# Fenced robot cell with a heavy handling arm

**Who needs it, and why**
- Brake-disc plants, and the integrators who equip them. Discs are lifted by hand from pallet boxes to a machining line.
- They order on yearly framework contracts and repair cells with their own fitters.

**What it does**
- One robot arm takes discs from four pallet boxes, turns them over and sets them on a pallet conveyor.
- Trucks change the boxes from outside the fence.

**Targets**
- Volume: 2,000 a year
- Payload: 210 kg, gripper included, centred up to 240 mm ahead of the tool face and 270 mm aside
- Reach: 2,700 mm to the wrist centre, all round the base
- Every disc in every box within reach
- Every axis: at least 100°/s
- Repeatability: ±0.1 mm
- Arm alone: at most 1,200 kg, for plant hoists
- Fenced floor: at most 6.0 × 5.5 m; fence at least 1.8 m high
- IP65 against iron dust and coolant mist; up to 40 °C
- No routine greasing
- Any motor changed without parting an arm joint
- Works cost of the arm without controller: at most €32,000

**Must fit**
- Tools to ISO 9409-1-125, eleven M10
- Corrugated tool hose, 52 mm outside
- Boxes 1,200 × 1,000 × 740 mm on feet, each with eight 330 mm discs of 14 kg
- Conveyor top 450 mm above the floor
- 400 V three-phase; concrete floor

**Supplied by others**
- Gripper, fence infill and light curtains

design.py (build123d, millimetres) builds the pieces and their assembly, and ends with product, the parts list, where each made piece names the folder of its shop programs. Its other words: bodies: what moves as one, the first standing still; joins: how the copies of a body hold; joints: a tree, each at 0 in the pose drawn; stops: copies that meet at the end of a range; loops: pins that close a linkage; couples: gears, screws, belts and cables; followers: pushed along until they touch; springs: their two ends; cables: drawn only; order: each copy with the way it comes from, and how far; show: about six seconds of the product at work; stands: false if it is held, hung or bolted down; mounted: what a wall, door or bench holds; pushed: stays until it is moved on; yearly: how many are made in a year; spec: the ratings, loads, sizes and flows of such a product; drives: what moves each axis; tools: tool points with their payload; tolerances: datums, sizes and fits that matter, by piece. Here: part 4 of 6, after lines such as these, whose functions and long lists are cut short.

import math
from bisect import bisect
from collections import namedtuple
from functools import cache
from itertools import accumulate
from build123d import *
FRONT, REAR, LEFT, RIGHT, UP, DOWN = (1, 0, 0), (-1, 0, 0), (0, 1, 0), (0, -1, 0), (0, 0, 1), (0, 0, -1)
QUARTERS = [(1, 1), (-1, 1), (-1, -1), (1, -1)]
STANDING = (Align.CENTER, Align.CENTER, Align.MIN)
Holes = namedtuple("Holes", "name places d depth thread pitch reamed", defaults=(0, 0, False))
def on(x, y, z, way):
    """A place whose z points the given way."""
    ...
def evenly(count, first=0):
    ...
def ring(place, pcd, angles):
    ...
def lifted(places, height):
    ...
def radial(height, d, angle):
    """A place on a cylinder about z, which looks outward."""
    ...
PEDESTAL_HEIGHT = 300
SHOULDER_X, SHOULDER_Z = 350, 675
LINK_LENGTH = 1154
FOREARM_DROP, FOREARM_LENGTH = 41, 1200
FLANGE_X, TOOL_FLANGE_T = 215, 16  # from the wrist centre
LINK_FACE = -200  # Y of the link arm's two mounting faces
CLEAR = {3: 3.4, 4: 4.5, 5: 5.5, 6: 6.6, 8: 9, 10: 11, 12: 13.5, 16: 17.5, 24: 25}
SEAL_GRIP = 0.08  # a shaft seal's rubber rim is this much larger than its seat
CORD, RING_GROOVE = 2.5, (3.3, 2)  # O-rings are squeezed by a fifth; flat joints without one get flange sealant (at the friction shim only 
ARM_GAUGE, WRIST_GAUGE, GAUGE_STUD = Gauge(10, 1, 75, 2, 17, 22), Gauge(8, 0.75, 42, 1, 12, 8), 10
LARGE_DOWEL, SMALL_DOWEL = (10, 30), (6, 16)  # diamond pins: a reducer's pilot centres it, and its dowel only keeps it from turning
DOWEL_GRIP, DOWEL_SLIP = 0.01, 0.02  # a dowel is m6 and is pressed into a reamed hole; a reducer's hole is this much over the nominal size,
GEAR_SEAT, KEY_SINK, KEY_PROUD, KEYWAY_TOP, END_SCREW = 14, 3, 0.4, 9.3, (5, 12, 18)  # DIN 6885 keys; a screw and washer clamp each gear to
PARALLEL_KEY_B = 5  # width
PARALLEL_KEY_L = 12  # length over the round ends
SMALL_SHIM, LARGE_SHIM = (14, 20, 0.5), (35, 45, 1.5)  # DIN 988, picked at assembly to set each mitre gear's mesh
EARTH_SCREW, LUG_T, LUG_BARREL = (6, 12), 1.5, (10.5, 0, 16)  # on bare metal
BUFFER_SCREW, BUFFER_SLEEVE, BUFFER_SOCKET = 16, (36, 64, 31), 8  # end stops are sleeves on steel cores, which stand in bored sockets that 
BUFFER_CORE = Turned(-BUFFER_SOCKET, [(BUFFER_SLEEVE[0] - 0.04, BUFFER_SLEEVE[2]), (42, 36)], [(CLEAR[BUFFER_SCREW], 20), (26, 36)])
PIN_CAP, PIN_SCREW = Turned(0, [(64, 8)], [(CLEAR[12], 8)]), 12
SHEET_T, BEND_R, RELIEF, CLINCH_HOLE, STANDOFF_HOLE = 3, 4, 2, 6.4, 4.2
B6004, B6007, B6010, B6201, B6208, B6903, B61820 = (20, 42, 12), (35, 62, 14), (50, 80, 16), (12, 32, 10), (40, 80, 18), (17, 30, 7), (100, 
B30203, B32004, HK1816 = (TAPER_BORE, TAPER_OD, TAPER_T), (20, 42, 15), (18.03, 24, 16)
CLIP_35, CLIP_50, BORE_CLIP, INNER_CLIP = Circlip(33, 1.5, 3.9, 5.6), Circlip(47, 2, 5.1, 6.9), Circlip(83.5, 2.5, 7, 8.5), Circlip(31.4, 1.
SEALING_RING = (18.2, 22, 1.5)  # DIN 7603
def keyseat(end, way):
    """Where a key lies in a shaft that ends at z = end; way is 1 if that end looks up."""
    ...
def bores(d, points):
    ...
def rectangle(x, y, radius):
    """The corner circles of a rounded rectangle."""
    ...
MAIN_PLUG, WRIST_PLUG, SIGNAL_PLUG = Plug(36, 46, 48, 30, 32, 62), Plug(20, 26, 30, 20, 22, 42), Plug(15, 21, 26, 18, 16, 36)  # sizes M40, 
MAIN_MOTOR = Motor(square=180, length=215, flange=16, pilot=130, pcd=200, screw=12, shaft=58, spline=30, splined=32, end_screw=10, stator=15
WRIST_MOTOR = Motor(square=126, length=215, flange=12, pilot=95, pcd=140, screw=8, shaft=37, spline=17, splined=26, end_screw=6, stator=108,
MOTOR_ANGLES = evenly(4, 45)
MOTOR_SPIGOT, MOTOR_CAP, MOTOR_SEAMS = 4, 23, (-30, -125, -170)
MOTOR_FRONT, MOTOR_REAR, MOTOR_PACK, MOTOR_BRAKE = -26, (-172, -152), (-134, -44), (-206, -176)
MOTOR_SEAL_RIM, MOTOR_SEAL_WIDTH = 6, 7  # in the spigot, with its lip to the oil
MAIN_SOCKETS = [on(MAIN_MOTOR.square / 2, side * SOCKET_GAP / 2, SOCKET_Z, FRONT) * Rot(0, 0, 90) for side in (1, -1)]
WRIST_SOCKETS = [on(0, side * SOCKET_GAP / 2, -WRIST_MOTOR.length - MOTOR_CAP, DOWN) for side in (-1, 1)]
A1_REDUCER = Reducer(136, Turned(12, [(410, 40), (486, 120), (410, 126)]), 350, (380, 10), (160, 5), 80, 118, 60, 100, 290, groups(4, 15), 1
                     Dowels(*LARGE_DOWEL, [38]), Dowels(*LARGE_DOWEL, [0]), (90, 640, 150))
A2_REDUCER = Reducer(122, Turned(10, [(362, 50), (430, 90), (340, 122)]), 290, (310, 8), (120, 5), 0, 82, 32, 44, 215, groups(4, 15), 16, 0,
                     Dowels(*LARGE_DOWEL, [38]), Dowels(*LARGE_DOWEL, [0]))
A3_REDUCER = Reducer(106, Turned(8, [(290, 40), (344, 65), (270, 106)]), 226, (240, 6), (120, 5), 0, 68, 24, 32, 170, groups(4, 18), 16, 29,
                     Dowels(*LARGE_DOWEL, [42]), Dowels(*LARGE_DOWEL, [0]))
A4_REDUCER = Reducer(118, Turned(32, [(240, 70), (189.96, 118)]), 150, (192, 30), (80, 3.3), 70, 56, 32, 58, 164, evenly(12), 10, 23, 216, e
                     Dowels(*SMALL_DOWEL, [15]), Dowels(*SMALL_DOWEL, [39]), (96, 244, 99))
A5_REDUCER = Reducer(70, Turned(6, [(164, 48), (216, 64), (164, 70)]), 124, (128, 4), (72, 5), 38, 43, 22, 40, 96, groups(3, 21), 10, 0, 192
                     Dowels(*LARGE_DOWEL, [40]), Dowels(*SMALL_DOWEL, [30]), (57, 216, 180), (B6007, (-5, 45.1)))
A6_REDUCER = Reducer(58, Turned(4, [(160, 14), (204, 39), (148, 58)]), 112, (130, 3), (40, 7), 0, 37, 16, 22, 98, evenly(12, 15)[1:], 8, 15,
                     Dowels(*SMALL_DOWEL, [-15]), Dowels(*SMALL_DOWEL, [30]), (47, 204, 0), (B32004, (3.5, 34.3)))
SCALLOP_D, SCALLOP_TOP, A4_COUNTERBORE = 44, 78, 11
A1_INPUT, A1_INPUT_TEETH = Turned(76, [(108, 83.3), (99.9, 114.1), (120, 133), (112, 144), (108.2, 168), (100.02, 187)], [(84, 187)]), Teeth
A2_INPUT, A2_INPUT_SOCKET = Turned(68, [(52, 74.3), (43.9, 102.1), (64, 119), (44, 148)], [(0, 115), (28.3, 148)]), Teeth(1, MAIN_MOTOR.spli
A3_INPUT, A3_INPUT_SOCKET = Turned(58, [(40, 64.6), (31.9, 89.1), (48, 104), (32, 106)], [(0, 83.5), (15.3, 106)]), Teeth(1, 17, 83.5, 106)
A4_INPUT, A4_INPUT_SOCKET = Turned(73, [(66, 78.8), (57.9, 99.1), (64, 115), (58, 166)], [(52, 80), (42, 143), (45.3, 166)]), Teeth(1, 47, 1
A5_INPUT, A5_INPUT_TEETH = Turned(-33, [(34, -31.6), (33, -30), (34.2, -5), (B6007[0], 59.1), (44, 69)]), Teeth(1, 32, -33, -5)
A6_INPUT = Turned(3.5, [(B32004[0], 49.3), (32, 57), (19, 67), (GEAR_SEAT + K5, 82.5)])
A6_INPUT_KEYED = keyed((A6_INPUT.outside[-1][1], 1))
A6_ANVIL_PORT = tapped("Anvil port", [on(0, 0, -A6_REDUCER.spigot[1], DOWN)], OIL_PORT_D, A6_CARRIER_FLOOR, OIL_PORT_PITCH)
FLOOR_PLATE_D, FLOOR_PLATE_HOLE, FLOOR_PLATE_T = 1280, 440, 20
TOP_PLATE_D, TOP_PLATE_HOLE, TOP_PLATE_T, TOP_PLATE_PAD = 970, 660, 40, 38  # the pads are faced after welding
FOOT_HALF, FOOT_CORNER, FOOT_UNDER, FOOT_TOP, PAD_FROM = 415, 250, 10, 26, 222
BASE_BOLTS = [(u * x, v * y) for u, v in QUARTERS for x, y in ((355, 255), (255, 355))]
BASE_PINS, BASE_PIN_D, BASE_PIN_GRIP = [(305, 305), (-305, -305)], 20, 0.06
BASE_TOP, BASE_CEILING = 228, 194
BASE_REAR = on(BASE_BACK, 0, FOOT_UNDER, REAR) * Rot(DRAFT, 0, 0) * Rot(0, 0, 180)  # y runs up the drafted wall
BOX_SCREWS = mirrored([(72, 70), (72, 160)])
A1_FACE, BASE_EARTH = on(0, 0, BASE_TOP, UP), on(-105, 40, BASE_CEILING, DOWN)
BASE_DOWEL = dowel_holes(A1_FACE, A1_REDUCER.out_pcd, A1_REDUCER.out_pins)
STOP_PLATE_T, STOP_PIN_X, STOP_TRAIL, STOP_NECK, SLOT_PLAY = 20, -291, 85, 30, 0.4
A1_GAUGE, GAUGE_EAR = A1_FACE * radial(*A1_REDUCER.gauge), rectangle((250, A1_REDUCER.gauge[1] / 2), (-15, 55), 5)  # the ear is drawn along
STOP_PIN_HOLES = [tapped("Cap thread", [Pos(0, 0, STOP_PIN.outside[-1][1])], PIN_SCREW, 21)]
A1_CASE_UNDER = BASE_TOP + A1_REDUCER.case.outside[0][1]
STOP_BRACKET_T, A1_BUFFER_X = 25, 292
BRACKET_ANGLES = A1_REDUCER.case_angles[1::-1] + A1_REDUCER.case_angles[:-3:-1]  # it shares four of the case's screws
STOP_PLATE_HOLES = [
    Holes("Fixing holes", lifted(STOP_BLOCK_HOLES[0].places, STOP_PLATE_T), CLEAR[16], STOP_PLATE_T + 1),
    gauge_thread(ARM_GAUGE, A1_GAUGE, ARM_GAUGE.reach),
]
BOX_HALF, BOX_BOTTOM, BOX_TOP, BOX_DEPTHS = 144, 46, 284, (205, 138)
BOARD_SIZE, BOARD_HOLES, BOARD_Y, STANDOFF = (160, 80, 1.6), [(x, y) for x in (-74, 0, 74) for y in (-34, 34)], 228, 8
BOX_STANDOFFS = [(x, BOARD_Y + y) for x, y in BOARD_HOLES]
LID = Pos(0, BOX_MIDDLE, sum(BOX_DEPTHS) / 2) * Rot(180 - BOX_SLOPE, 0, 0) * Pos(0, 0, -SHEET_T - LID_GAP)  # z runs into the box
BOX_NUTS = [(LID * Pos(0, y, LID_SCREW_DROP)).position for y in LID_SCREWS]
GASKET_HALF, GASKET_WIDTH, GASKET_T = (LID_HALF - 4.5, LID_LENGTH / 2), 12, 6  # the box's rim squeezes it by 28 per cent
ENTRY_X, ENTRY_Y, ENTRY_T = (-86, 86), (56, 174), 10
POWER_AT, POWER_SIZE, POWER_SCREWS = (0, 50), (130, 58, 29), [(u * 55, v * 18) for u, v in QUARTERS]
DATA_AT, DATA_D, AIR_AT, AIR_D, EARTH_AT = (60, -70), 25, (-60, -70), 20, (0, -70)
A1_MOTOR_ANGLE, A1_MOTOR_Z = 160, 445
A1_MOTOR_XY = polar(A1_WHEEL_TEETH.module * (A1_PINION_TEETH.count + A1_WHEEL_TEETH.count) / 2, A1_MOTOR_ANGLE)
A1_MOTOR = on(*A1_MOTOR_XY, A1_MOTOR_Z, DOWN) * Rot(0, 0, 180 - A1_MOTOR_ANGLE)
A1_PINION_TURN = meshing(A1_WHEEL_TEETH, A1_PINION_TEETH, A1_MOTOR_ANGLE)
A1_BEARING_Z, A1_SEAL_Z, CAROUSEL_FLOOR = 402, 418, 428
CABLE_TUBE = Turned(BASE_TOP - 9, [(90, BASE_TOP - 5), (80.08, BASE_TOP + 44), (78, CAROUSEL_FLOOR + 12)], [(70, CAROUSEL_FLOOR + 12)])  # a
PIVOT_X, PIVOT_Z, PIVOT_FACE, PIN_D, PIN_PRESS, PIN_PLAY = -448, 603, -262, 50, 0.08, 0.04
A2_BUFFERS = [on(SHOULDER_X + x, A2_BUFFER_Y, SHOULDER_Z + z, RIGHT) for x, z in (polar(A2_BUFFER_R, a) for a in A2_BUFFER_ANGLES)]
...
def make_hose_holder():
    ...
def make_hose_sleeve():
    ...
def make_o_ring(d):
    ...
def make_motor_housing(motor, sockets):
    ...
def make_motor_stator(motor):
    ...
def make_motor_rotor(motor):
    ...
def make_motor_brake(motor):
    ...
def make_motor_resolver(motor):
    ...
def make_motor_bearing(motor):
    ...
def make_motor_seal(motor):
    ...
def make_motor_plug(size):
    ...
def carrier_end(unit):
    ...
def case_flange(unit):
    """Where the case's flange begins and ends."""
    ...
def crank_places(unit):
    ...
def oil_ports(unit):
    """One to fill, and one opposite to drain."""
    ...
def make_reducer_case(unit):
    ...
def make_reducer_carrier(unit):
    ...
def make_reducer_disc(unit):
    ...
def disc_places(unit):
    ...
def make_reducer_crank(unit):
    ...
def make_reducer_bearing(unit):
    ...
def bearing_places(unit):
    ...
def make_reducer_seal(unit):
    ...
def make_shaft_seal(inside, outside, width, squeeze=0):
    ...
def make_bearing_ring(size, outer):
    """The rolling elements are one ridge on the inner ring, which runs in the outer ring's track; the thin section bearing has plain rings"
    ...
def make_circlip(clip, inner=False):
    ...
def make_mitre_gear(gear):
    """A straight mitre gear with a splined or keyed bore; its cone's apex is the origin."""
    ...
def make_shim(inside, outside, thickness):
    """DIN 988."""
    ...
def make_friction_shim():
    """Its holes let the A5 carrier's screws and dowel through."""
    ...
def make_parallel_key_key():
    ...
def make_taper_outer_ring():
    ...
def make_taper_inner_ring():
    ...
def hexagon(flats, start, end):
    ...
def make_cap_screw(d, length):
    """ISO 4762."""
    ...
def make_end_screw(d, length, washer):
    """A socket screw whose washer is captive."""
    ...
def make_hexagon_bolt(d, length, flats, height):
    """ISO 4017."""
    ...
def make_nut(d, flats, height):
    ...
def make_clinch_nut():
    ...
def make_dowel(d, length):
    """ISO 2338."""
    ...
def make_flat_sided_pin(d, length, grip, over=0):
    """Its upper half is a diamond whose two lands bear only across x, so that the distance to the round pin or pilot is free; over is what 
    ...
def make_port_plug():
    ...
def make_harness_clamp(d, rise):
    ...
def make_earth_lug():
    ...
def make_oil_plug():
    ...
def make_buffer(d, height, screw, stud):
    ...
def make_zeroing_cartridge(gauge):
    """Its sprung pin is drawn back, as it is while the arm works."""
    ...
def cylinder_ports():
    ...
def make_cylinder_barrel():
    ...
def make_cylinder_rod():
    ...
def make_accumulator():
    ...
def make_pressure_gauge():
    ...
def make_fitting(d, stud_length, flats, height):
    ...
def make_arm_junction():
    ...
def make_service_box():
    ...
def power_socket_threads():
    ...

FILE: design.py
def make_power_socket():
    """A heavy rectangular panel socket with its locking lever."""
    length, width, height = POWER_SIZE
    with BuildPart() as socket:
        extrude(hull(rectangle((-length / 2, length / 2), (-width / 2, width / 2), 6)), 12, dir=UP)
        extrude(hull(rectangle((-48, 48), (-22, 22), 5)), height, dir=UP)
        extrude(Pos(0, 0, 14) * hull(rectangle((-43, 43), (-17, 17), 2)), height, dir=UP, mode=Mode.SUBTRACT)
        add(block((-42, 42), (-16, 16), (-20, 0)))
        add([block((x - 2, x + 2), (-30, 4), (12, 24)) for x in (-50, 50)] + [block((-52, 52), (-34, -28), (12, 24))])
        with Locations((0, 0, 14)):
            with GridLocations(13, 14, 6, 2):
                Cylinder(2, 12, align=STANDING)
        machine(power_socket_threads())
    return socket.part


def make_lid_gasket():
    outside, inside = (rectangle((inset - GASKET_HALF[0], GASKET_HALF[0] - inset), (inset - GASKET_HALF[1], GASKET_HALF[1] - inset), 2) for inset in (0, GASKET_WIDTH))
    return plate(pierced(hull(outside), [inside]), GASKET_T, under=SHEET_T)


def make_entry_plate():
    return plate(pierced(hull(rectangle(ENTRY_X, ENTRY_Y, 6)), bores(CLEAR[8], BOX_SCREWS) + [[(x, y, d / 2)] for x, y, d in ENTRIES]), ENTRY_T, under=SHEET_T)


def make_bulkhead(d):
    with BuildPart() as fitting:
        add([rod(d, -14, 0), hexagon(d + 7, 0, 6), rod(d - 2, 6, 26)])
        add(rod(d - 7, 10, 26), mode=Mode.SUBTRACT)
    return fitting.part


# ======== The cell: fence and bays
def make_profile(length, holes=()):
    with BuildPart() as profile:
        with BuildSketch():
            Polygon(*PROFILE_OUTLINE, align=None)
            for room in PROFILE_ROOMS:
                Polygon(*room, align=None, mode=Mode.SUBTRACT)
            Circle(PROFILE_CORE / 2, mode=Mode.SUBTRACT)
        extrude(amount=length)
        machine(holes)
    return profile.part


def make_fence_post():
    return make_profile(FENCE_TOP - POST_FOOT, FENCE_POST_HOLES)


def make_gate_post():
    return make_profile(GATE_TOP - POST_FOOT, GATE_POST_HOLES)


def bay_plate_face():
    x, y = (size / 2 for size in BAY_PLATE)
    return pierced(hull(rectangle((-x, x), (-y, y), 5)), bores(BAY_ANCHOR, [(u * (x - 50), v * (y - 50)) for u in (-1, 1) for v in (0, 0.9)] + [(0, 50 - y)]))


def make_bay_plate():
    return plate(bay_plate_face(), BAY_T)


def make_locator():
    return folded(LOCATOR)


def gusset_face():
    return Face(Wire.make_polygon(GUSSET))


def make_gusset():
    return plate(gusset_face(), GUSSET_T)


# ======== The cell: bought
def make_rail_connector():
    """Its shank cuts its own thread in a rail's core, and its head draws the rail against the lips of a post's slot."""
    with BuildPart() as connector:
        add([rod(CORE_SCREW, 0, CONNECTOR_SHANK), rod(2 * SLOT_HALF - 0.4, -SLOT_LIP, 0), rod(18, -SLOT_LIP - 3, -SLOT_LIP)])
        with BuildSketch(Plane.XY.offset(-SLOT_LIP - 3)):
            RegularPolygon(2.5, 6, major_radius=False)
        extrude(amount=6, mode=Mode.SUBTRACT)
    return connector.part


def make_post_foot():
    """A core screw draws the post's whole end down on the stem, and four anchors hold it to the floor."""
    return lathe_piece(FOOT, features=[Holes("Anchor holes", ring(Pos(0, 0, FOOT.outside[0][1]), 62, evenly(4)), CLEAR[8], 11)])


def make_bin():
    (x, y), (foot_x, foot_y, foot), height = (size / 2 for size in BIN_SIZE[:2]), BIN_FOOT, BIN_SIZE[2]
    with BuildPart() as box:
        extrude(hull(rectangle((-x, x), (-y, y), 50)), height, dir=UP)
        extrude(Pos(0, 0, BIN_FLOOR) * hull(rectangle((BIN_WALL - x, x - BIN_WALL), (BIN_WALL - y, y - BIN_WALL), 50 - BIN_WALL)), height, dir=UP, mode=Mode.SUBTRACT)
        fillet(box.edges().group_by(Axis.Z)[-1], 10)
        add([block((foot_x - x, x - foot_x), (-y, y), (0, foot)), block((-x, x), (foot_y - y, y - foot_y), (0, foot))], mode=Mode.SUBTRACT)
    return box.part


def make_brake_disc():
    return lathe_piece(DISC, features=[Holes("Wheel bolt holes", ring(Pos(0, 0, DISC.outside[-1][1]), DISC_PCD, evenly(5)), 15, 11)])


def make_separator():
    x, y = (size / 2 for size in SEPARATOR[:2])
    return plate(hull(rectangle((-x, x), (-y, y), 100)), SEPARATOR[2])


def make_conveyor_track():
    with BuildPart() as track:
        add(block((-TRACK_WIDTH / 2, TRACK_WIDTH / 2), LINE_Y, (-TRACK_T, 0)))
        add(block((-CHAIN_SLOT / 2, CHAIN_SLOT / 2), LINE_Y, (-15, 0)), mode=Mode.SUBTRACT)
    return track.part


def make_conveyor_spur():
    """Two tracks leave the line, turn into the cell, and join in a half turn."""
    half, gauge, end = TRACK_WIDTH / 2, TRACK_GAUGE / 2, LINE_X - (TRACK_GAUGE + TRACK_WIDTH) / 2
    corners = [(SPUR_X + side * gauge, SPUR_EXIT + side * gauge) for side in (-1, 1)]
    with BuildPart() as spur:
        with BuildSketch():
            for x, y in corners:
                far = TURN_PLATE - half
                Polygon((x - half, SPUR_END), (x - half, y + 45), (x + 45, y - half), (end, y - half), (end, y + half), (x + far, y + half), (x + far, y + far - 120), (x + far - 120, y + far), (x + half, y + far), (x + half, SPUR_END), align=None)
            with Locations((SPUR_X, SPUR_END)):
                wide = gauge + half
                Polygon((wide, 0), (wide, TURN_PLATE - 205), (wide - 205, TURN_PLATE), (205 - wide, TURN_PLATE), (-wide, TURN_PLATE - 205), (-wide, 0), align=None)
        extrude(amount=-TRACK_T)
        with BuildSketch():
            with BuildLine():
                turn = SPUR_END + TURN_PLATE - half
                FilletPolyline((end + 1, corners[0][1]), corners[0], (corners[0][0], turn), (corners[1][0], turn), corners[1], (end + 1, corners[1][1]), radius=gauge - 10)
            trace(line_width=CHAIN_SLOT)
        extrude(amount=-15, mode=Mode.SUBTRACT)
    return spur.part


def make_conveyor_stand():
    half, top = STAND_TUBE / 2, TRACK_TOP - TRACK_T
    with BuildPart() as stand:
        for side in (1, -1):
            x = side * STAND_SPAN / 2
            add([block((x - half, x + half), (-half, half), (30, top)), block((x - 25, x + 25), (-90, 90), (30, 42)), block((x - 25, x + 25), (-130, 130), (0, 8))])
            add([rod(16, 8, 60, Pos(x, y)) for y in (-68, 68)])
        add([block((-STAND_SPAN / 2, STAND_SPAN / 2), (-30, 30), (z - 60, z)) for z in (0.5 * top, top)])
    return stand.part


def make_cabinet(size, foot):
    """A closed sheet-steel cabinet, with the seam of its doors on the far side."""
    x, y, height = size[0] / 2, size[1] / 2, size[2]
    with BuildPart() as cabinet:
        add(block((-x, x), (-y, y), (foot, foot + height)))
        add(block((-2, 2), (y - 2, y), (foot + 20, foot + height - 20)), mode=Mode.SUBTRACT)
        if foot:
            add([rod(70, 0, foot, Pos(u * (x - 40), v * (y - 40))) for u, v in QUARTERS])
        add(block((4 - x, x - 4), (4 - y, y - 4), (foot + 4, foot + height - 4)), mode=Mode.SUBTRACT)
    return cabinet.part


def make_controller():
    x, y = CONTROLLER_SIZE[0] / 2, CONTROLLER_SIZE[1] / 2
    with BuildPart() as cabinet:
        add(make_cabinet(CONTROLLER_SIZE, CONTROLLER_FOOT))
        for z in range(220, 1000, 240):  # louvres
            for k in range(6):
                add(block((x - 190, x - 50), (-y, 4 - y), (z + 16 * k, z + 16 * k + 10)), mode=Mode.SUBTRACT)
        for z in range(150, 1100, 110):  # vents along the edges of the side
            add([block((-x, 4 - x), (side * (y - 60) - 35, side * (y - 60) + 35), (z, z + 85)) for side in (1, -1)], mode=Mode.SUBTRACT)
    return cabinet.part


# ======== Where the pieces stand
ARM = Pos(0, 0, PEDESTAL_HEIGHT) * Rot(0, 0, 180)
SHOULDER = ARM * Pos(SHOULDER_X, 0, SHOULDER_Z)
ELBOW = SHOULDER * Pos(0, 0, LINK_LENGTH)
WRIST = ELBOW * Pos(FOREARM_LENGTH, 0, AXIS_Z)
SHAFTS, WRIST_AXIS, CROSS_AXIS, FORK_AXIS = ELBOW * FOREARM_AXIS, WRIST * on(0, 0, 0, FRONT), WRIST * on(0, 0, 0, RIGHT), WRIST * on(FORK_SHAFT_X, 0, 0, RIGHT)
FLANGE = WRIST * on(FLANGE_X - TOOL_FLANGE_T, 0, 0, FRONT)
HOLDER = FLANGE * Pos(0, 0, TOOL_FLANGE_T - HOLDER_T - 0.5)
HOSE_END = HOLDER * Pos(0, HOLDER_RISE, HOLDER_T) * Rot(0, 180, 0)
A1_UNIT, A2_UNIT, A3_UNIT = ARM * A1_FACE, SHOULDER * A2_FACE, SHOULDER * A3_FACE
A4_UNIT, A5_UNIT, A6_UNIT = WRIST * on(NECK_BACK, 0, 0, REAR), WRIST * on(0, HEAD_LEFT, 0, LEFT), WRIST * A6_FACE
MAIN_MOTORS, SMALL_MOTORS = [ARM * A1_MOTOR, ARM * A2_MOTOR, ELBOW * A3_MOTOR], [ELBOW * place for place in WRIST_MOTORS]
MAIN_ROTORS = [ARM * on(*A1_MOTOR_XY, A1_MOTOR_Z, DOWN) * Rot(0, 0, -A1_PINION_TURN), *MAIN_MOTORS[1:]]
SMALL_ROTORS = [place * Rot(0, 0, turn) for place, turn in zip(SMALL_MOTORS, PINION_TURNS)]
PINIONS = [place * Pos(0, 0, -PLATE_OUTSIDE) for place in SMALL_ROTORS]
POWER_PLUGS, SIGNAL_PLUGS = ([motor * main for motor in MAIN_MOTORS] + [motor * wrist * Rot(0, 0, turn) for motor, turn in zip(SMALL_MOTORS, (0, -40, 0))] for main, wrist in zip(MAIN_SOCKETS, WRIST_SOCKETS))
CROSS_SHAFTS = [CROSS_AXIS * Rot(0, 0, CROSS_TURN), FORK_AXIS * Rot(0, 0, FORK_TURN)]
A5_GEAR, A6_GEAR = WRIST * on(0, 0, 0, LEFT) * Rot(0, 0, A5_TURN), WRIST * on(FORK_SHAFT_X, 0, 0, FRONT) * Rot(0, 0, CROSS_TURN - FORK_TURN)

LARGE_MITRES, SMALL_MITRES = [WRIST * on(0, 0, 0, REAR), A5_GEAR], [WRIST * on(0, 0, 0, REAR), *CROSS_SHAFTS, A6_GEAR]
KEYSEATS = [gear * keyseat(*CROSS_SHAFT_ENDS[0]) for gear in SMALL_MITRES] + [shaft * keyseat(*CROSS_SHAFT_ENDS[1]) for shaft in CROSS_SHAFTS]
KEYS = [seat * Pos((PARALLEL_KEY_L - PARALLEL_KEY_B) / 2, 0) for seat in KEYSEATS]
GEAR_SCREWS = [gear * on(0, 0, SMALL_MITRE.front, DOWN) for gear in SMALL_MITRES] + lifted(CROSS_SHAFTS, CROSS_GEAR.inside[0][1])
CYLINDER = ARM * on(PIVOT_X, ROD_Y, PIVOT_Z, RIGHT) * Rot(0, 0, CYLINDER_TILT)
BOX, STOP_AT, PIVOT = ARM * BASE_REAR, ARM * Pos(STOP_PIN_X, 0), ARM * on(PIVOT_X, PIVOT_FACE, PIVOT_Z, RIGHT)
PIN_CAPS = [STOP_AT * STOP_PIN_HOLES[0].places[0], PIVOT * REAR_PIN_HOLES[0].places[0]]
BUFFERS = [ARM * Pos(A1_BUFFER_X, 0, A1_CASE_UNDER), *(ARM * place for place in A2_BUFFERS), *(ELBOW * place for place in A3_BUFFERS)]
BUFFER_SCREWS = lifted(BUFFERS, BUFFER_CORE.inside[0][1])
LID_FACE, BOARD = BOX * LID * Rot(0, 180, 0), BOX * Pos(0, BOARD_Y, STANDOFF)
HOSE_BOX, RETRACTOR = ELBOW * Pos(0, HOSE_BOX_Y, HOSE_BOX_Z), ELBOW * on(0, 0, HOSE_BOX_Z + HOSE_RISE, FRONT)
BLOCKS = [RETRACTOR * Pos(0, 0, x) * Rot(0, turn, 0) * Pos(0, 0, -BLOCK_SIZE[2] / 2) for x, turn in zip(BLOCK_X, (0, 180))]
BOX_SIDES = [BOX * on(side * BOX_HALF, p.Y, p.Z, (side, 0, 0)) for side in (1, -1) for p in BOX_NUTS]
HOSE_BOX_SIDES = [HOSE_BOX * on(x, side * FLOOR_HALF, LID_SCREW_Z, (0, side, 0)) for side in (1, -1) for x in LID_SCREW_X]
OIL_PLUGS = [ARM * A1_PLUG, ELBOW * GEAR_PLUG]
UNITS = list(zip((A1_REDUCER, A2_REDUCER, A3_REDUCER, A4_REDUCER, A5_REDUCER, A6_REDUCER), (A1_UNIT, A2_UNIT, A3_UNIT, A4_UNIT, A5_UNIT, A6_UNIT)))
PORTS = [frame * port for unit, frame in UNITS for port in oil_ports(unit).places] + [A6_UNIT * A6_ANVIL_PORT.places[0]]
PORT_PLUGS, ANVIL_PLUG = lifted(PORTS, -1), len(PORTS)  # the anvil port's plug is the last
RING_SUNK = CORD / 2 - RING_GROOVE[1]
LARGE_DOWELS = [frame * place for frame, rows in ((ARM, [BASE_DOWEL, *CAROUSEL_DOWELS]), (SHOULDER, LINK_DOWELS), (ELBOW, [FOREARM_DOWEL]), (WRIST, NECK_DOWELS[1:])) for holes in rows for place in holes.places]
SMALL_DOWELS = [frame * holes.places[0] for frame, rows in ((WRIST_AXIS, [ADAPTER_DOWEL]), (WRIST, [NECK_DOWELS[0], *FORK_DOWELS]), (FLANGE, [FLANGE_DOWEL])) for holes in rows]
ARM_GAUGES, WRIST_GAUGES = [ARM * A1_GAUGE, ARM * A2_GAUGE, SHOULDER * A3_GAUGE], [frame * radial(*unit.gauge) for unit, frame in UNITS[3:]]
NOTCH_PINS = [frame * hole.places[0] * Pos(0, 0, -hole.depth) for frame, hole in ((SHOULDER, A2_NOTCH), (ELBOW, A3_NOTCH))]
CLAMPS = [*(SHOULDER * place for place in HARNESS_CLAMPS), ARM * WELL_CLAMP, ELBOW * TOP_CLAMP]
EARTH_LUGS = [ARM * BASE_EARTH * Rot(0, 0, 180), ARM * CAROUSEL_EARTH * Rot(0, 0, 90), SHOULDER * LINK_EARTH, ELBOW * FOREARM_EARTH]
BEARINGS = {
    "Centre bearing": (B61820, [ARM * Pos(0, 0, A1_BEARING_Z)]),
    "Tube bearing": (B6010, [SHAFTS * Pos(0, 0, -100), SHAFTS * Pos(0, 0, 764), CROSS_AXIS * Pos(0, 0, 74)]),
    "Wheel bearing": (B6004, [SHAFTS * Pos(0, 0, -157)]),
    "Plate bearing": (B6201, [SHAFTS * Pos(0, 0, -188)]),
    "Neck bearing": (B6208, [WRIST_AXIS * Pos(0, 0, z) for z in (-240.5, -150)]),
    "Inner shaft bearing": (B6903, [WRIST_AXIS * Pos(0, 0, -346)]),
    "Cartridge bearing": (B30203, [axis * on(0, 0, CARTRIDGE.inside[k][1], way) for axis in (CROSS_AXIS, FORK_AXIS) for k, way in enumerate((DOWN, UP))]),
    "A5 input bearing": (B6007, [A5_UNIT * Pos(0, 0, z) for z in A5_REDUCER.input_bearings[1]]),
    "A6 input bearing": (B32004, [A6_UNIT * Pos(0, 0, z) for z in A6_REDUCER.input_bearings[1]]),
}
# The rear gear case, the A4 reducer, the neck with the A5 reducer, and the fork with the A6 reducer each keep their own oil; the drive tubes run dry between them
SEALS = {  # size, places of the side that is turned from the oil
    "Shaft seal": ((22, 35, 7), [ELBOW * on(0, A3_FLOOR + 8, 0, RIGHT), SHAFTS * on(0, 0, A5_WHEEL.inside[1][1], DOWN)]),
    "Bulkhead seal": ((55, 72, 8), [SHAFTS * on(0, 0, BULKHEAD_SEAL_X, DOWN)]),
    "Wheel seal": ((50, 68, 8), [SHAFTS * on(0, 0, A4_WHEEL.inside[0][1], DOWN)]),
    "Adapter seal": ((58, 72, 8), [WRIST_AXIS * Pos(0, 0, WRIST_ADAPTER.inside[1][1])]),
    "Input seal": ((39.95, 52, 7), [A4_UNIT * on(0, 0, A4_INPUT.inside[0][1], DOWN)]),
    "Carrier seal": ((39.95, 70, 8), [A4_UNIT * Pos(0, 0, 10)]),
    "Inner shaft seal": ((17, 30, 7), [WRIST_AXIS * Pos(0, 0, A5_WRIST_SHAFT.inside[1][1])]),
    "Cartridge seal": ((17, 35, 7), [CROSS_AXIS * on(0, 0, 53, DOWN)]),
    "Fork seal": ((50, 72, 8), [CROSS_AXIS * Pos(0, 0, 66)]),
}
GATE_POSTS = [post for row in GATES for post in row]
FENCE_POSTS = sorted({post for row in FIELDS for post in row} - set(GATE_POSTS))
FEET = [Pos(x, y) for x, y in FENCE_POSTS + GATE_POSTS]
SPANS = [(Vector(a), Vector(b), z) for rows, heights in ((FIELDS, RAIL_LEVELS[:3]), (GATES, RAIL_LEVELS[1::2])) for row in rows for a, b in zip(row, row[1:]) for z in heights]
SPANS.sort(key=lambda span: (span[1] - span[0]).length)
RAILS = {}  # by length
for post, next_post, level in SPANS:
    heading = (next_post - post).normalized()
    RAILS.setdefault(round((next_post - post).length) - PROFILE, []).append(Plane(post + heading * PROFILE / 2 + Vector(0, 0, level), x_dir=UP, z_dir=heading).location)
BINS = [bay * Pos(way * BIN_PITCH / 2, side * BIN_INSET, BAY_T) for bay, side in zip(BAYS, BAY_SIDES) for way in (-1, 1)]
FULL_BINS, EMPTY_BINS = BINS[1:3], BINS[::3]
LOCATORS = [bay * on(-(BIN_PITCH + BIN_SIZE[0]) / 2 - 5, side * 190, BAY_T, REAR) * Rot(0, 0, 180) for bay, side in zip(BAYS, BAY_SIDES)]


def under(place, z):
    """The place of a screw whose head looks down a place's z."""
    return place * on(0, 0, z, DOWN)


def case_screws(unit, place, sunk=0):
    return ring(under(place, case_flange(unit)[0] + sunk), unit.case_pcd, unit.case_angles)


def carrier_screws(unit, place):
    return ring(place, unit.out_pcd, unit.out_angles)


def motor_screws(motor, place):
    return ring(under(place, -motor.flange), motor.pcd, MOTOR_ANGLES)


SCREWS = {  # ISO 4762: thread, length, body, places. From M8 up they are 12.9; on the reducers they are tightened to 37, 74, 129 and 319 Nm (M8, M10, M12, M16)
    "Stop plate screw": (16, 120, "frame", [ARM * place for place in STOP_PLATE_HOLES[0].places]),
    "Stop pin screw": (PIN_SCREW, 25, "stop pin", lifted(PIN_CAPS[:1], PIN_CAP.outside[0][1])),
    "Box screw": (8, 25, "frame", [BOX * Pos(x, y, SHEET_T + ENTRY_T) for x, y in BOX_SCREWS]),
    "Board screw": (3, 6, "frame", [BOX * Pos(x, y, STANDOFF + BOARD_SIZE[2]) for x, y in BOX_STANDOFFS]),
    "Socket screw": (4, 10, "frame", [BOX * LID * Pos(POWER_AT[0] + x, POWER_AT[1] + y, SHEET_T) for x, y in POWER_SCREWS]),
    "Lid screw": (5, 10, "frame", lifted(BOX_SIDES, SHEET_T)),
    "A1 carrier screw": (16, 60, "frame", carrier_screws(A1_REDUCER, under(ARM, BASE_CEILING))),
    "A1 case screw": (16, 110, "carousel", case_screws(A1_REDUCER, A1_UNIT)[2:-2]),
    "Stop bracket screw": (16, 130, "carousel", ring(under(ARM, A1_CASE_UNDER - STOP_BRACKET_T), A1_REDUCER.case_pcd, BRACKET_ANGLES)),
    "A1 buffer screw": (BUFFER_SCREW, 45, "carousel", BUFFER_SCREWS[:1]),
    "A2 buffer screw": (BUFFER_SCREW, 55, "carousel", BUFFER_SCREWS[1:3]),
    "Rear pin screw": (PIN_SCREW, 25, "carousel", lifted(PIN_CAPS[1:], PIN_CAP.outside[0][1])),
    "A1 motor screw": (12, 35, "carousel", motor_screws(MAIN_MOTOR, MAIN_MOTORS[0])),
    "A2 case screw": (12, 65, "carousel", case_screws(A2_REDUCER, A2_UNIT)),
    "Motor flange screw": (8, 35, "carousel", [ARM * A2_ADAPTER * place for place in MOTOR_FLANGE_HOLES[0].places]),
    "A2 motor screw": (12, 30, "carousel", motor_screws(MAIN_MOTOR, MAIN_MOTORS[1])),
    "Service box screw": (6, 20, "carousel", ring(ARM * REAR_JUNCTION * Pos(0, 0, 10), JUNCTION_SCREW_GAP, (0, 180))),
    "A2 carrier screw": (16, 130, "link arm", carrier_screws(A2_REDUCER, A2_UNIT * Pos(0, 0, carrier_end(A2_REDUCER)))),
    "A3 carrier screw": (16, 60, "link arm", carrier_screws(A3_REDUCER, under(A3_UNIT, ELBOW_DISC_Y + 2 - LINK_FACE))),
    "Rod pin screw": (6, 20, "link arm", [SHOULDER * ROD_PIN_SEAT * place for place in ROD_PIN_HOLES[0].places]),
    "A3 buffer screw": (BUFFER_SCREW, 55, "forearm", BUFFER_SCREWS[3:]),
    "A3 case screw": (12, 50, "forearm", case_screws(A3_REDUCER, A3_UNIT)),
    "A3 motor screw": (12, 35, "forearm", motor_screws(MAIN_MOTOR, MAIN_MOTORS[2])),
    "Motor plate screw": (8, 25, "forearm", [ELBOW * place for place in MOTOR_PLATE_MACHINING[1].places]),
    "Wrist motor screw": (8, 25, "forearm", [screw for place in SMALL_MOTORS for screw in motor_screws(WRIST_MOTOR, place)]),
    "Adapter screw": (10, 80, "forearm", [WRIST_AXIS * place for place in WRIST_ADAPTER_HOLES[0].places]),
    "A4 case screw": (10, 50, "forearm", case_screws(A4_REDUCER, A4_UNIT, A4_COUNTERBORE)),
    "Junction box screw": (6, 20, "forearm", ring(ELBOW * ARM_JUNCTION * Pos(0, 0, 10), JUNCTION_SCREW_GAP, (0, 180))),
    "Beam screw": (10, 35, "forearm", [ELBOW * Pos(x, 0, BEAM_SEAT) * place for x in BEAM_X for place in BEAM_HOLES[0].places]),
    "Block screw": (6, 12, "forearm", [block_ * place * Pos(0, 0, SHEET_T) for block_ in BLOCKS for place in BLOCK_THREADS.places]),
    "Floor screw": (6, 16, "forearm", [ELBOW * Pos(x, y, HOSE_BOX_Z + SHEET_T) for x in BEAM_X for y in FLOOR_SCREW_Y]),
    "Hose cover screw": (5, 10, "forearm", lifted(HOSE_BOX_SIDES, SHEET_T)),
    "Neck screw": (10, 40, "neck", carrier_screws(A4_REDUCER, under(A4_UNIT, NECK_BACK - NECK_FLANGE))),
    "A5 carrier screw": (10, 75, "neck", carrier_screws(A5_REDUCER, A5_UNIT * Pos(0, 0, carrier_end(A5_REDUCER)))),
    "Neck cartridge screw": (5, 16, "neck", [CROSS_AXIS * place for place in CARTRIDGE_HOLES[0].places]),
    "Cap screw": (8, 50, "fork", [WRIST * on(0, CAP_Y, 0, LEFT) * place for place in REDUCER_CAP_HOLES[0].places]),
    "Fork cartridge screw": (5, 16, "fork", [FORK_AXIS * place for place in CARTRIDGE_HOLES[0].places]),
    "Gear cover screw": (6, 25, "fork", [WRIST * place for place in COVER_MACHINING[0].places]),
    "A6 case screw": (8, 40, "fork", case_screws(A6_REDUCER, A6_UNIT)),
    "Flange screw": (8, 20, "flange", [FLANGE * place for place in TOOL_FLANGE_HOLES[0].places]),
    "Holder screw": (8, 35, "flange", [HOLDER * place for place in HOLDER_HOLES[0].places]),
}


def screws(name):
    d, length, _, places = SCREWS[name]
    return [place * make_cap_screw(d, length) for place in places]


def rings(name, outer):
    size, places = BEARINGS[name]
    return [place * make_bearing_ring(size, outer) for place in places]


def seals(name):
    (inside, outside, width), places = SEALS[name]
    return [place * make_shaft_seal(inside, outside + SEAL_GRIP, width) for place in places]


def each(places, piece):
    return [place * piece for place in places]


def each_of(frame, places):
    return [frame * place for place in places]


if __name__ == "__main__":
    assembly = Compound(children=[
        Location() * make_floor_plate(),  # Floor plate-1
        *each([Pos(0, 0, FLOOR_PLATE_T) * Rot(0, 0, turn) for turn in (0, 180)], make_drum_half()),  # Drum half
        ARM * Pos(0, 0, -TOP_PLATE_PAD) * make_top_plate(),  # Top plate-1
        ARM * Pos(*BASE_PINS[0], -25) * make_dowel(BASE_PIN_D, 50),  # Round pin-1
        ARM * Pos(*BASE_PINS[1], -25) * Rot(0, 0, 45) * make_flat_sided_pin(BASE_PIN_D, 50, BASE_PIN_GRIP),  # Flat-sided pin-1
        ARM * make_base(),  # Base-1
        *each([ARM * Pos(x, y, FOOT_TOP) for x, y in BASE_BOLTS], tube(25, 44, 0, 4)),  # Base washer
        *each([ARM * Pos(x, y, FOOT_TOP + 4) for x, y in BASE_BOLTS], make_hexagon_bolt(24, 65, 36, 15)),  # Base bolt
        ARM * make_stop_block(),  # Stop block-1
        ARM * make_stop_plate(),  # Stop plate-1
        STOP_AT * make_stop_pin(),  # Stop pin-1
        *each(PIN_CAPS, make_pin_cap()),  # Pin cap
        ARM * Pos(0, 0, A1_CASE_UNDER - STOP_BRACKET_T) * make_stop_bracket(),  # Stop bracket-1
        BOX * make_connector_box(),  # Connector box-1
        BOX * make_entry_plate(),  # Entry plate-1
        BOX * LID * make_box_lid(),  # Box lid-1
        BOX * LID * make_lid_gasket(),  # Lid gasket-1
        *each([under(place, -SHEET_T) for place in BOX_SIDES + HOSE_BOX_SIDES], make_clinch_nut()),  # Clinch nut
        *each([BOX * Pos(*point) for point in BOX_STANDOFFS], tube(3, STANDOFF_HOLE, 0, STANDOFF)),  # Standoff
        BOARD * make_resolver_board(),  # Resolver board-1
        LID_FACE * Pos(*POWER_AT) * make_power_socket(),  # Power socket-1
        under(BOX * LID * Pos(*DATA_AT), 0) * make_bulkhead(DATA_D),  # Data socket-1
        BOX * LID * Pos(*DATA_AT, SHEET_T) * make_nut(DATA_D, 30, 5),  # Data socket nut-1
        under(BOX * LID * Pos(*AIR_AT), 0) * make_bulkhead(AIR_D),  # Air inlet-1
        BOX * LID * Pos(*AIR_AT, SHEET_T) * make_nut(AIR_D, 24, 5),  # Air inlet nut-1
        BOX * LID * Pos(*EARTH_AT, SHEET_T) * make_hexagon_bolt(8, 25, 13, 5.3),  # Earth bolt-1
        *each([LID_FACE * Pos(*EARTH_AT, z) for z in (0, 10)], make_nut(8, 13, 6.8)),  # Earth nut
        *each([LID_FACE * Pos(*EARTH_AT, z) for z in (6.8, 8.4)], tube(8.4, 16, 0, 1.6)),  # Earth washer
        ARM * make_cable_tube(),  # Cable tube-1
        ARM * make_carousel(),  # Carousel-1
        under(ARM, CAROUSEL_FLOOR) * make_shaft_seal(CABLE_TUBE.outside[-1][0], 100, 10),  # Tube seal-1
        ARM * make_a1_wheel(),  # A1 wheel-1
        ARM * make_a1_spacer(),  # A1 spacer-1
        ARM * Pos(*A1_MOTOR_XY) * Rot(0, 0, A1_PINION_TURN) * make_a1_pinion(),  # A1 pinion-1
        MAIN_ROTORS[0] * Pos(0, 0, MAIN_MOTOR.shaft + 1) * make_end_screw(MAIN_MOTOR.end_screw, 22, 38),  # A1 pinion screw-1
        ARM * A2_ADAPTER * make_motor_flange(),  # Motor flange-1
        ARM * REAR_JUNCTION * make_service_box(),  # Service box-1
        SHOULDER * make_link_arm(),  # Link arm-1
        CYLINDER * make_cylinder_barrel(),  # Balance cylinder-1
        CYLINDER * make_cylinder_rod(),  # Balance rod-1
        *each([CYLINDER * Pos(x, 0) for x in (0, CYLINDER_SPAN)], tube(*BUSH[:2], -BUSH[2] / 2, BUSH[2] / 2)),  # Eye bush
        *each([CYLINDER * port for port in cylinder_ports()[0]], make_accumulator()),  # Accumulator
        CYLINDER * cylinder_ports()[1] * make_pressure_gauge(),  # Pressure gauge-1
        CYLINDER * FITTINGS[0] * make_fitting(FITTING_D, 10, 17, 26),  # Fill valve-1
        CYLINDER * FITTINGS[1] * make_fitting(FITTING_D, 10, 19, 15),  # Bursting disc-1
        CYLINDER * BREATHER * make_fitting(BREATHER_D, 7, 11, 9),  # Breather-1
        PIVOT * make_rear_pin(),  # Rear pin-1
        SHOULDER * ROD_PIN_SEAT * make_rod_pin(),  # Rod pin-1

        *each(CLAMPS, make_harness_clamp(HARNESS_D, CLAMP_RISE)),  # Harness clamp
        *each(each_of(ELBOW, LEAD_CLAMPS), make_harness_clamp(LEAD_BUNDLE, LEAD_RISE)),  # Lead clamp
        *each(EARTH_LUGS, make_earth_lug()),  # Earth lug
        *each(lifted(EARTH_LUGS, LUG_T), make_cap_screw(*EARTH_SCREW)),  # Earth screw
        *each(lifted(LARGE_DOWELS, -LARGE_DOWEL[1] / 2), make_flat_sided_pin(*LARGE_DOWEL, DOWEL_GRIP, DOWEL_SLIP)),  # Large dowel
        *each(lifted(SMALL_DOWELS, -SMALL_DOWEL[1] / 2), make_flat_sided_pin(*SMALL_DOWEL, DOWEL_GRIP, DOWEL_SLIP)),  # Small dowel
        ELBOW * make_forearm(),  # Forearm-1
        *seals("Shaft seal"),  # Shaft seal
        *seals("Bulkhead seal"),  # Bulkhead seal
        *seals("Wheel seal"),  # Wheel seal
        *seals("Adapter seal"),  # Adapter seal
        *seals("Input seal"),  # Input seal
        *seals("Carrier seal"),  # Carrier seal
        *seals("Inner shaft seal"),  # Inner shaft seal
        *seals("Cartridge seal"),  # Cartridge seal
        *seals("Fork seal"),  # Fork seal
        ELBOW * on(0, 0, 0, LEFT) * make_a3_shaft(),  # A3 shaft-1
        ELBOW * make_motor_plate(),  # Motor plate-1
        ELBOW * on(FOREARM_BACK - 10, *PLATE_PINS[1], FRONT) * make_dowel(8, 20),  # Plate pin-1
        ELBOW * on(FOREARM_BACK - 10, *PLATE_PINS[0], FRONT) * Rot(0, 0, PLATE_PIN_TURN) * make_flat_sided_pin(8, 20, PLATE_PIN_GRIP),  # Diamond pin-1
        ELBOW * ARM_JUNCTION * make_arm_junction(),  # Junction box-1
        SHAFTS * make_a4_tube(),  # A4 tube-1
        SHAFTS * make_a5_tube(),  # A5 tube-1
        SHAFTS * make_a6_shaft(),  # A6 shaft-1
        SHAFTS * make_a4_wheel(),  # A4 wheel-1
        SHAFTS * make_a5_wheel(),  # A5 wheel-1
        SHAFTS * make_a6_wheel(),  # A6 wheel-1
        SHAFTS * tube(*STEADY_BUSH),  # Steady bush-1
        SHAFTS * Pos(0, 0, A4_WHEEL_SPLINE.start - CLIP_50.thickness) * make_circlip(CLIP_50),  # A4 wheel circlip-1
        SHAFTS * Pos(0, 0, -100 - BORE_CLIP.thickness) * make_circlip(BORE_CLIP, inner=True),  # Bore circlip-1
        PINIONS[0] * make_a4_pinion(),  # A4 pinion-1
        PINIONS[1] * make_a5_pinion(),  # A5 pinion-1
        PINIONS[2] * make_a6_pinion(),  # A6 pinion-1
        *each(lifted(PINIONS, PINION_SPLINE.end), make_end_screw(WRIST_MOTOR.end_screw, 14, 24)),  # Wrist pinion screw
        WRIST_AXIS * make_wrist_adapter(),  # Wrist adapter-1
        WRIST * make_neck(),  # Neck-1
        A5_UNIT * Pos(0, 0, -FRICTION_SHIM[2]) * make_friction_shim(),  # Friction shim-1
        WRIST_AXIS * make_a5_wrist_shaft(),  # A5 wrist shaft-1
        WRIST_AXIS * make_a6_wrist_shaft(),  # A6 wrist shaft-1
        WRIST_AXIS * Pos(0, 0, -48.5) * tube(*HK1816[:2], 0, HK1816[2]),  # Needle bearing-1
        BEARINGS["Inner shaft bearing"][1][0] * Pos(0, 0, -INNER_CLIP.thickness) * make_circlip(INNER_CLIP, inner=True),  # Inner circlip-1
        *each(lifted(LARGE_MITRES, LARGE_MITRE.back), make_shim(*LARGE_SHIM)),  # Large shim
        *each(lifted(SMALL_MITRES, SMALL_MITRE.back), make_shim(*SMALL_SHIM)),  # Small shim
        *each(LARGE_MITRES, make_mitre_gear(LARGE_MITRE)),  # Large mitre gear
        *each(lifted(LARGE_MITRES, LARGE_MITRE.front - CLIP_35.thickness), make_circlip(CLIP_35)),  # Large circlip
        *each(SMALL_MITRES, make_mitre_gear(SMALL_MITRE)),  # Small mitre gear
        *each(KEYS, make_parallel_key_key()),  # Key
        *each(GEAR_SCREWS, make_end_screw(*END_SCREW)),  # Gear screw
        WRIST * make_fork(),  # Fork-1
        *each([CROSS_AXIS, FORK_AXIS], make_cartridge()),  # Cartridge
        *each(CROSS_SHAFTS, make_cross_shaft()),  # Cross shaft
        CROSS_SHAFTS[0] * make_cross_gear(),  # Cross gear-1
        CROSS_SHAFTS[1] * make_fork_gear(),  # Fork gear-1
        WRIST * make_gear_cover(),  # Gear cover-1
        WRIST * on(0, CAP_Y, 0, LEFT) * make_reducer_cap(),  # Reducer cap-1
        FLANGE * make_tool_flange(),  # Tool flange-1
        HOLDER * make_hose_holder(),  # Hose holder-1
        HOSE_END * make_hose_sleeve(),  # Hose sleeve-1
        *each([ELBOW * Pos(x, 0, BEAM_SEAT) for x in BEAM_X], make_beam()),  # Beam
        HOSE_BOX * make_hose_floor(),  # Hose floor-1
        under(HOSE_BOX, HOSE_BOX_HEIGHT) * make_hose_cover(),  # Hose cover-1
        BLOCKS[0] * make_retractor_stop(),  # Retractor stop-1
        BLOCKS[1] * make_retractor_block(),  # Retractor block-1
        RETRACTOR * Pos(0, 0, TUBE_X[1]) * spun(TRUMPET),  # Hose trumpet-1
        RETRACTOR * Pos(0, 0, TUBE_X[0]) * make_retractor_tube(),  # Retractor tube-1
        RETRACTOR * Pos(0, 0, TUBE_X[0]) * make_retractor_slider(),  # Retractor slider-1
        RETRACTOR * Pos(0, 0, TUBE_X[1] - SPRING_FITTED) * make_retractor_spring(),  # Retractor spring-1
        *each(BUFFERS, make_buffer_core()),  # Buffer core
        *each(BUFFERS, tube(*BUFFER_SLEEVE[:2], 0, BUFFER_SLEEVE[2])),  # Buffer
        *each(each_of(WRIST, A5_BUFFERS), make_buffer(16, 6, 4, 5)),  # Wrist buffer
        *each(ARM_GAUGES, make_zeroing_cartridge(ARM_GAUGE)),  # Zeroing cartridge
        *each(WRIST_GAUGES, make_zeroing_cartridge(WRIST_GAUGE)),  # Wrist zeroing cartridge
        *each(NOTCH_PINS, make_notch_pin()),  # Notch pin
        *each(OIL_PLUGS, tube(*SEALING_RING[:2], 0, SEALING_RING[2])),  # Sealing ring
        *each(lifted(OIL_PLUGS, SEALING_RING[2]), make_oil_plug()),  # Oil plug
        *each(MAIN_MOTORS, make_motor_housing(MAIN_MOTOR, MAIN_SOCKETS)),  # Main motor housing
        *each(lifted(MAIN_MOTORS, RING_SUNK), make_o_ring(MAIN_MOTOR.o_ring)),  # Main motor O-ring
        *each(MAIN_MOTORS, make_motor_stator(MAIN_MOTOR)),  # Main motor stator
        *each(MAIN_ROTORS, make_motor_rotor(MAIN_MOTOR)),  # Main motor rotor
        *each(MAIN_MOTORS, make_motor_brake(MAIN_MOTOR)),  # Main motor brake
        *each(MAIN_MOTORS, make_motor_resolver(MAIN_MOTOR)),  # Main motor resolver
        *each(lifted(MAIN_MOTORS, MOTOR_FRONT) + [under(place, MOTOR_REAR[1]) for place in MAIN_MOTORS], make_motor_bearing(MAIN_MOTOR)),  # Main motor bearing
        *each(lifted(MAIN_MOTORS, MOTOR_SPIGOT - MOTOR_SEAL_WIDTH), make_motor_seal(MAIN_MOTOR)),  # Main motor seal
        *each(SMALL_MOTORS, make_motor_housing(WRIST_MOTOR, WRIST_SOCKETS)),  # Wrist motor housing
        *each(lifted(SMALL_MOTORS, RING_SUNK), make_o_ring(WRIST_MOTOR.o_ring)),  # Wrist motor O-ring
        *each(SMALL_MOTORS, make_motor_stator(WRIST_MOTOR)),  # Wrist motor stator
        *each(SMALL_ROTORS, make_motor_rotor(WRIST_MOTOR)),  # Wrist motor rotor
        *each(SMALL_MOTORS, make_motor_brake(WRIST_MOTOR)),  # Wrist motor brake
        *each(SMALL_MOTORS, make_motor_resolver(WRIST_MOTOR)),  # Wrist motor resolver
        *each(lifted(SMALL_MOTORS, MOTOR_FRONT) + [under(place, MOTOR_REAR[1]) for place in SMALL_MOTORS], make_motor_bearing(WRIST_MOTOR)),  # Wrist motor bearing
        *each(lifted(SMALL_MOTORS, MOTOR_SPIGOT - MOTOR_SEAL_WIDTH), make_motor_seal(WRIST_MOTOR)),  # Wrist motor seal
        *each(PORT_PLUGS, make_port_plug()),  # Port plug
        *each(POWER_PLUGS[:3], make_motor_plug(MAIN_PLUG)),  # Main motor plug
        *each(POWER_PLUGS[3:], make_motor_plug(WRIST_PLUG)),  # Motor plug
        *each(SIGNAL_PLUGS, make_motor_plug(SIGNAL_PLUG)),  # Resolver plug
        A1_UNIT * make_reducer_case(A1_REDUCER),  # A1 reducer case-1
        A1_UNIT * make_reducer_carrier(A1_REDUCER),  # A1 reducer carrier-1
        A1_UNIT * lathe_piece(A1_INPUT, [A1_INPUT_TEETH]),  # A1 reducer input-1
        *each(each_of(A1_UNIT, disc_places(A1_REDUCER)), make_reducer_disc(A1_REDUCER)),  # A1 reducer disc
        *each(each_of(A1_UNIT, crank_places(A1_REDUCER)), make_reducer_crank(A1_REDUCER)),  # A1 reducer crank
        *each(each_of(A1_UNIT, bearing_places(A1_REDUCER)), make_reducer_bearing(A1_REDUCER)),  # A1 reducer bearing
        A1_UNIT * Pos(0, 0, A1_REDUCER.case.start) * make_reducer_seal(A1_REDUCER),  # A1 reducer seal-1
        A1_UNIT * Pos(0, 0, case_flange(A1_REDUCER)[1] + RING_SUNK) * make_o_ring(A1_REDUCER.o_ring),  # A1 O-ring-1
        A2_UNIT * make_reducer_case(A2_REDUCER),  # A2 reducer case-1
        A2_UNIT * make_reducer_carrier(A2_REDUCER),  # A2 reducer carrier-1
        A2_UNIT * lathe_piece(A2_INPUT, socket=A2_INPUT_SOCKET),  # A2 reducer input-1
        *each(each_of(A2_UNIT, disc_places(A2_REDUCER)), make_reducer_disc(A2_REDUCER)),  # A2 reducer disc
        *each(each_of(A2_UNIT, crank_places(A2_REDUCER)), make_reducer_crank(A2_REDUCER)),  # A2 reducer crank
        *each(each_of(A2_UNIT, bearing_places(A2_REDUCER)), make_reducer_bearing(A2_REDUCER)),  # A2 reducer bearing
        A2_UNIT * Pos(0, 0, A2_REDUCER.case.start) * make_reducer_seal(A2_REDUCER),  # A2 reducer seal-1
        A2_UNIT * Pos(0, 0, case_flange(A2_REDUCER)[1] + RING_SUNK) * make_o_ring(A2_REDUCER.o_ring),  # A2 O-ring-1
        A3_UNIT * make_reducer_case(A3_REDUCER),  # A3 reducer case-1
        A3_UNIT * make_reducer_carrier(A3_REDUCER),  # A3 reducer carrier-1
        A3_UNIT * lathe_piece(A3_INPUT, socket=A3_INPUT_SOCKET),  # A3 reducer input-1
        *each(each_of(A3_UNIT, disc_places(A3_REDUCER)), make_reducer_disc(A3_REDUCER)),  # A3 reducer disc
        *each(each_of(A3_UNIT, crank_places(A3_REDUCER)), make_reducer_crank(A3_REDUCER)),  # A3 reducer crank
        *each(each_of(A3_UNIT, bearing_places(A3_REDUCER)), make_reducer_bearing(A3_REDUCER)),  # A3 reducer bearing
        A3_UNIT * Pos(0, 0, A3_REDUCER.case.start) * make_reducer_seal(A3_REDUCER),  # A3 reducer seal-1
        A3_UNIT * Pos(0, 0, case_flange(A3_REDUCER)[1] + RING_SUNK) * make_o_ring(A3_REDUCER.o_ring),  # A3 O-ring-1
        A4_UNIT * make_reducer_case(A4_REDUCER),  # A4 reducer case-1
        A4_UNIT * make_reducer_carrier(A4_REDUCER),  # A4 reducer carrier-1
        A4_UNIT * lathe_piece(A4_INPUT, socket=A4_INPUT_SOCKET),  # A4 reducer input-1
        *each(each_of(A4_UNIT, disc_places(A4_REDUCER)), make_reducer_disc(A4_REDUCER)),  # A4 reducer disc
        *each(each_of(A4_UNIT, crank_places(A4_REDUCER)), make_reducer_crank(A4_REDUCER)),  # A4 reducer crank
        *each(each_of(A4_UNIT, bearing_places(A4_REDUCER)), make_reducer_bearing(A4_REDUCER)),  # A4 reducer bearing
        A4_UNIT * Pos(0, 0, A4_REDUCER.case.start) * make_reducer_seal(A4_REDUCER),  # A4 reducer seal-1
        A4_UNIT * Pos(0, 0, case_flange(A4_REDUCER)[1] + RING_SUNK) * make_o_ring(A4_REDUCER.o_ring),  # A4 O-ring-1
        A5_UNIT * make_reducer_case(A5_REDUCER),  # A5 reducer case-1
        A5_UNIT * make_reducer_carrier(A5_REDUCER),  # A5 reducer carrier-1
        A5_UNIT * Rot(0, 0, A5_TURN) * lathe_piece(A5_INPUT, [A5_INPUT_TEETH]),  # A5 reducer input-1
        *each(each_of(A5_UNIT, disc_places(A5_REDUCER)), make_reducer_disc(A5_REDUCER)),  # A5 reducer disc
        *each(each_of(A5_UNIT, crank_places(A5_REDUCER)), make_reducer_crank(A5_REDUCER)),  # A5 reducer crank
        *each(each_of(A5_UNIT, bearing_places(A5_REDUCER)), make_reducer_bearing(A5_REDUCER)),  # A5 reducer bearing
        A5_UNIT * Pos(0, 0, A5_REDUCER.case.start) * make_reducer_seal(A5_REDUCER),  # A5 reducer seal-1
        A5_UNIT * Pos(0, 0, case_flange(A5_REDUCER)[1] + RING_SUNK) * make_o_ring(A5_REDUCER.o_ring),  # A5 O-ring-1
        A6_UNIT * make_reducer_case(A6_REDUCER),  # A6 reducer case-1
        A6_UNIT * make_reducer_carrier(A6_REDUCER),  # A6 reducer carrier-1
        A6_UNIT * Rot(0, 0, FORK_TURN - CROSS_TURN) * lathe_piece(A6_INPUT, features=A6_INPUT_KEYED),  # A6 reducer input-1
        *each(each_of(A6_UNIT, disc_places(A6_REDUCER)), make_reducer_disc(A6_REDUCER)),  # A6 reducer disc
        *each(each_of(A6_UNIT, crank_places(A6_REDUCER)), make_reducer_crank(A6_REDUCER)),  # A6 reducer crank
        *each(each_of(A6_UNIT, bearing_places(A6_REDUCER)), make_reducer_bearing(A6_REDUCER)),  # A6 reducer bearing
        A6_UNIT * Pos(0, 0, A6_REDUCER.case.start) * make_reducer_seal(A6_REDUCER),  # A6 reducer seal-1
        A6_UNIT * Pos(0, 0, case_flange(A6_REDUCER)[1] + RING_SUNK) * make_o_ring(A6_REDUCER.o_ring),  # A6 O-ring-1
        *rings("Centre bearing", outer=True),  # Centre bearing outer ring
        *rings("Centre bearing", outer=False),  # Centre bearing inner ring
        *rings("Tube bearing", outer=True),  # Tube bearing outer ring
        *rings("Tube bearing", outer=False),  # Tube bearing inner ring
        *rings("Wheel bearing", outer=True),  # Wheel bearing outer ring
        *rings("Wheel bearing", outer=False),  # Wheel bearing inner ring
        *rings("Plate bearing", outer=True),  # Plate bearing outer ring
        *rings("Plate bearing", outer=False),  # Plate bearing inner ring
        *rings("Neck bearing", outer=True),  # Neck bearing outer ring
        *rings("Neck bearing", outer=False),  # Neck bearing inner ring
        *rings("Inner shaft bearing", outer=True),  # Inner shaft bearing outer ring
        *rings("Inner shaft bearing", outer=False),  # Inner shaft bearing inner ring
        *each(BEARINGS["Cartridge bearing"][1], make_taper_outer_ring()),  # Cartridge bearing outer ring
        *each(BEARINGS["Cartridge bearing"][1], make_taper_inner_ring()),  # Cartridge bearing inner ring
        *rings("A5 input bearing", outer=True),  # A5 input bearing outer ring
        *rings("A5 input bearing", outer=False),  # A5 input bearing inner ring
        *rings("A6 input bearing", outer=True),  # A6 input bearing outer ring
        *rings("A6 input bearing", outer=False),  # A6 input bearing inner ring
        *screws("Stop plate screw"),  # Stop plate screw
        *screws("Stop pin screw"),  # Stop pin screw
        *screws("Box screw"),  # Box screw
        *screws("Board screw"),  # Board screw
        *screws("Socket screw"),  # Socket screw
        *screws("Lid screw"),  # Lid screw
        *screws("A1 carrier screw"),  # A1 carrier screw
        *screws("A1 case screw"),  # A1 case screw
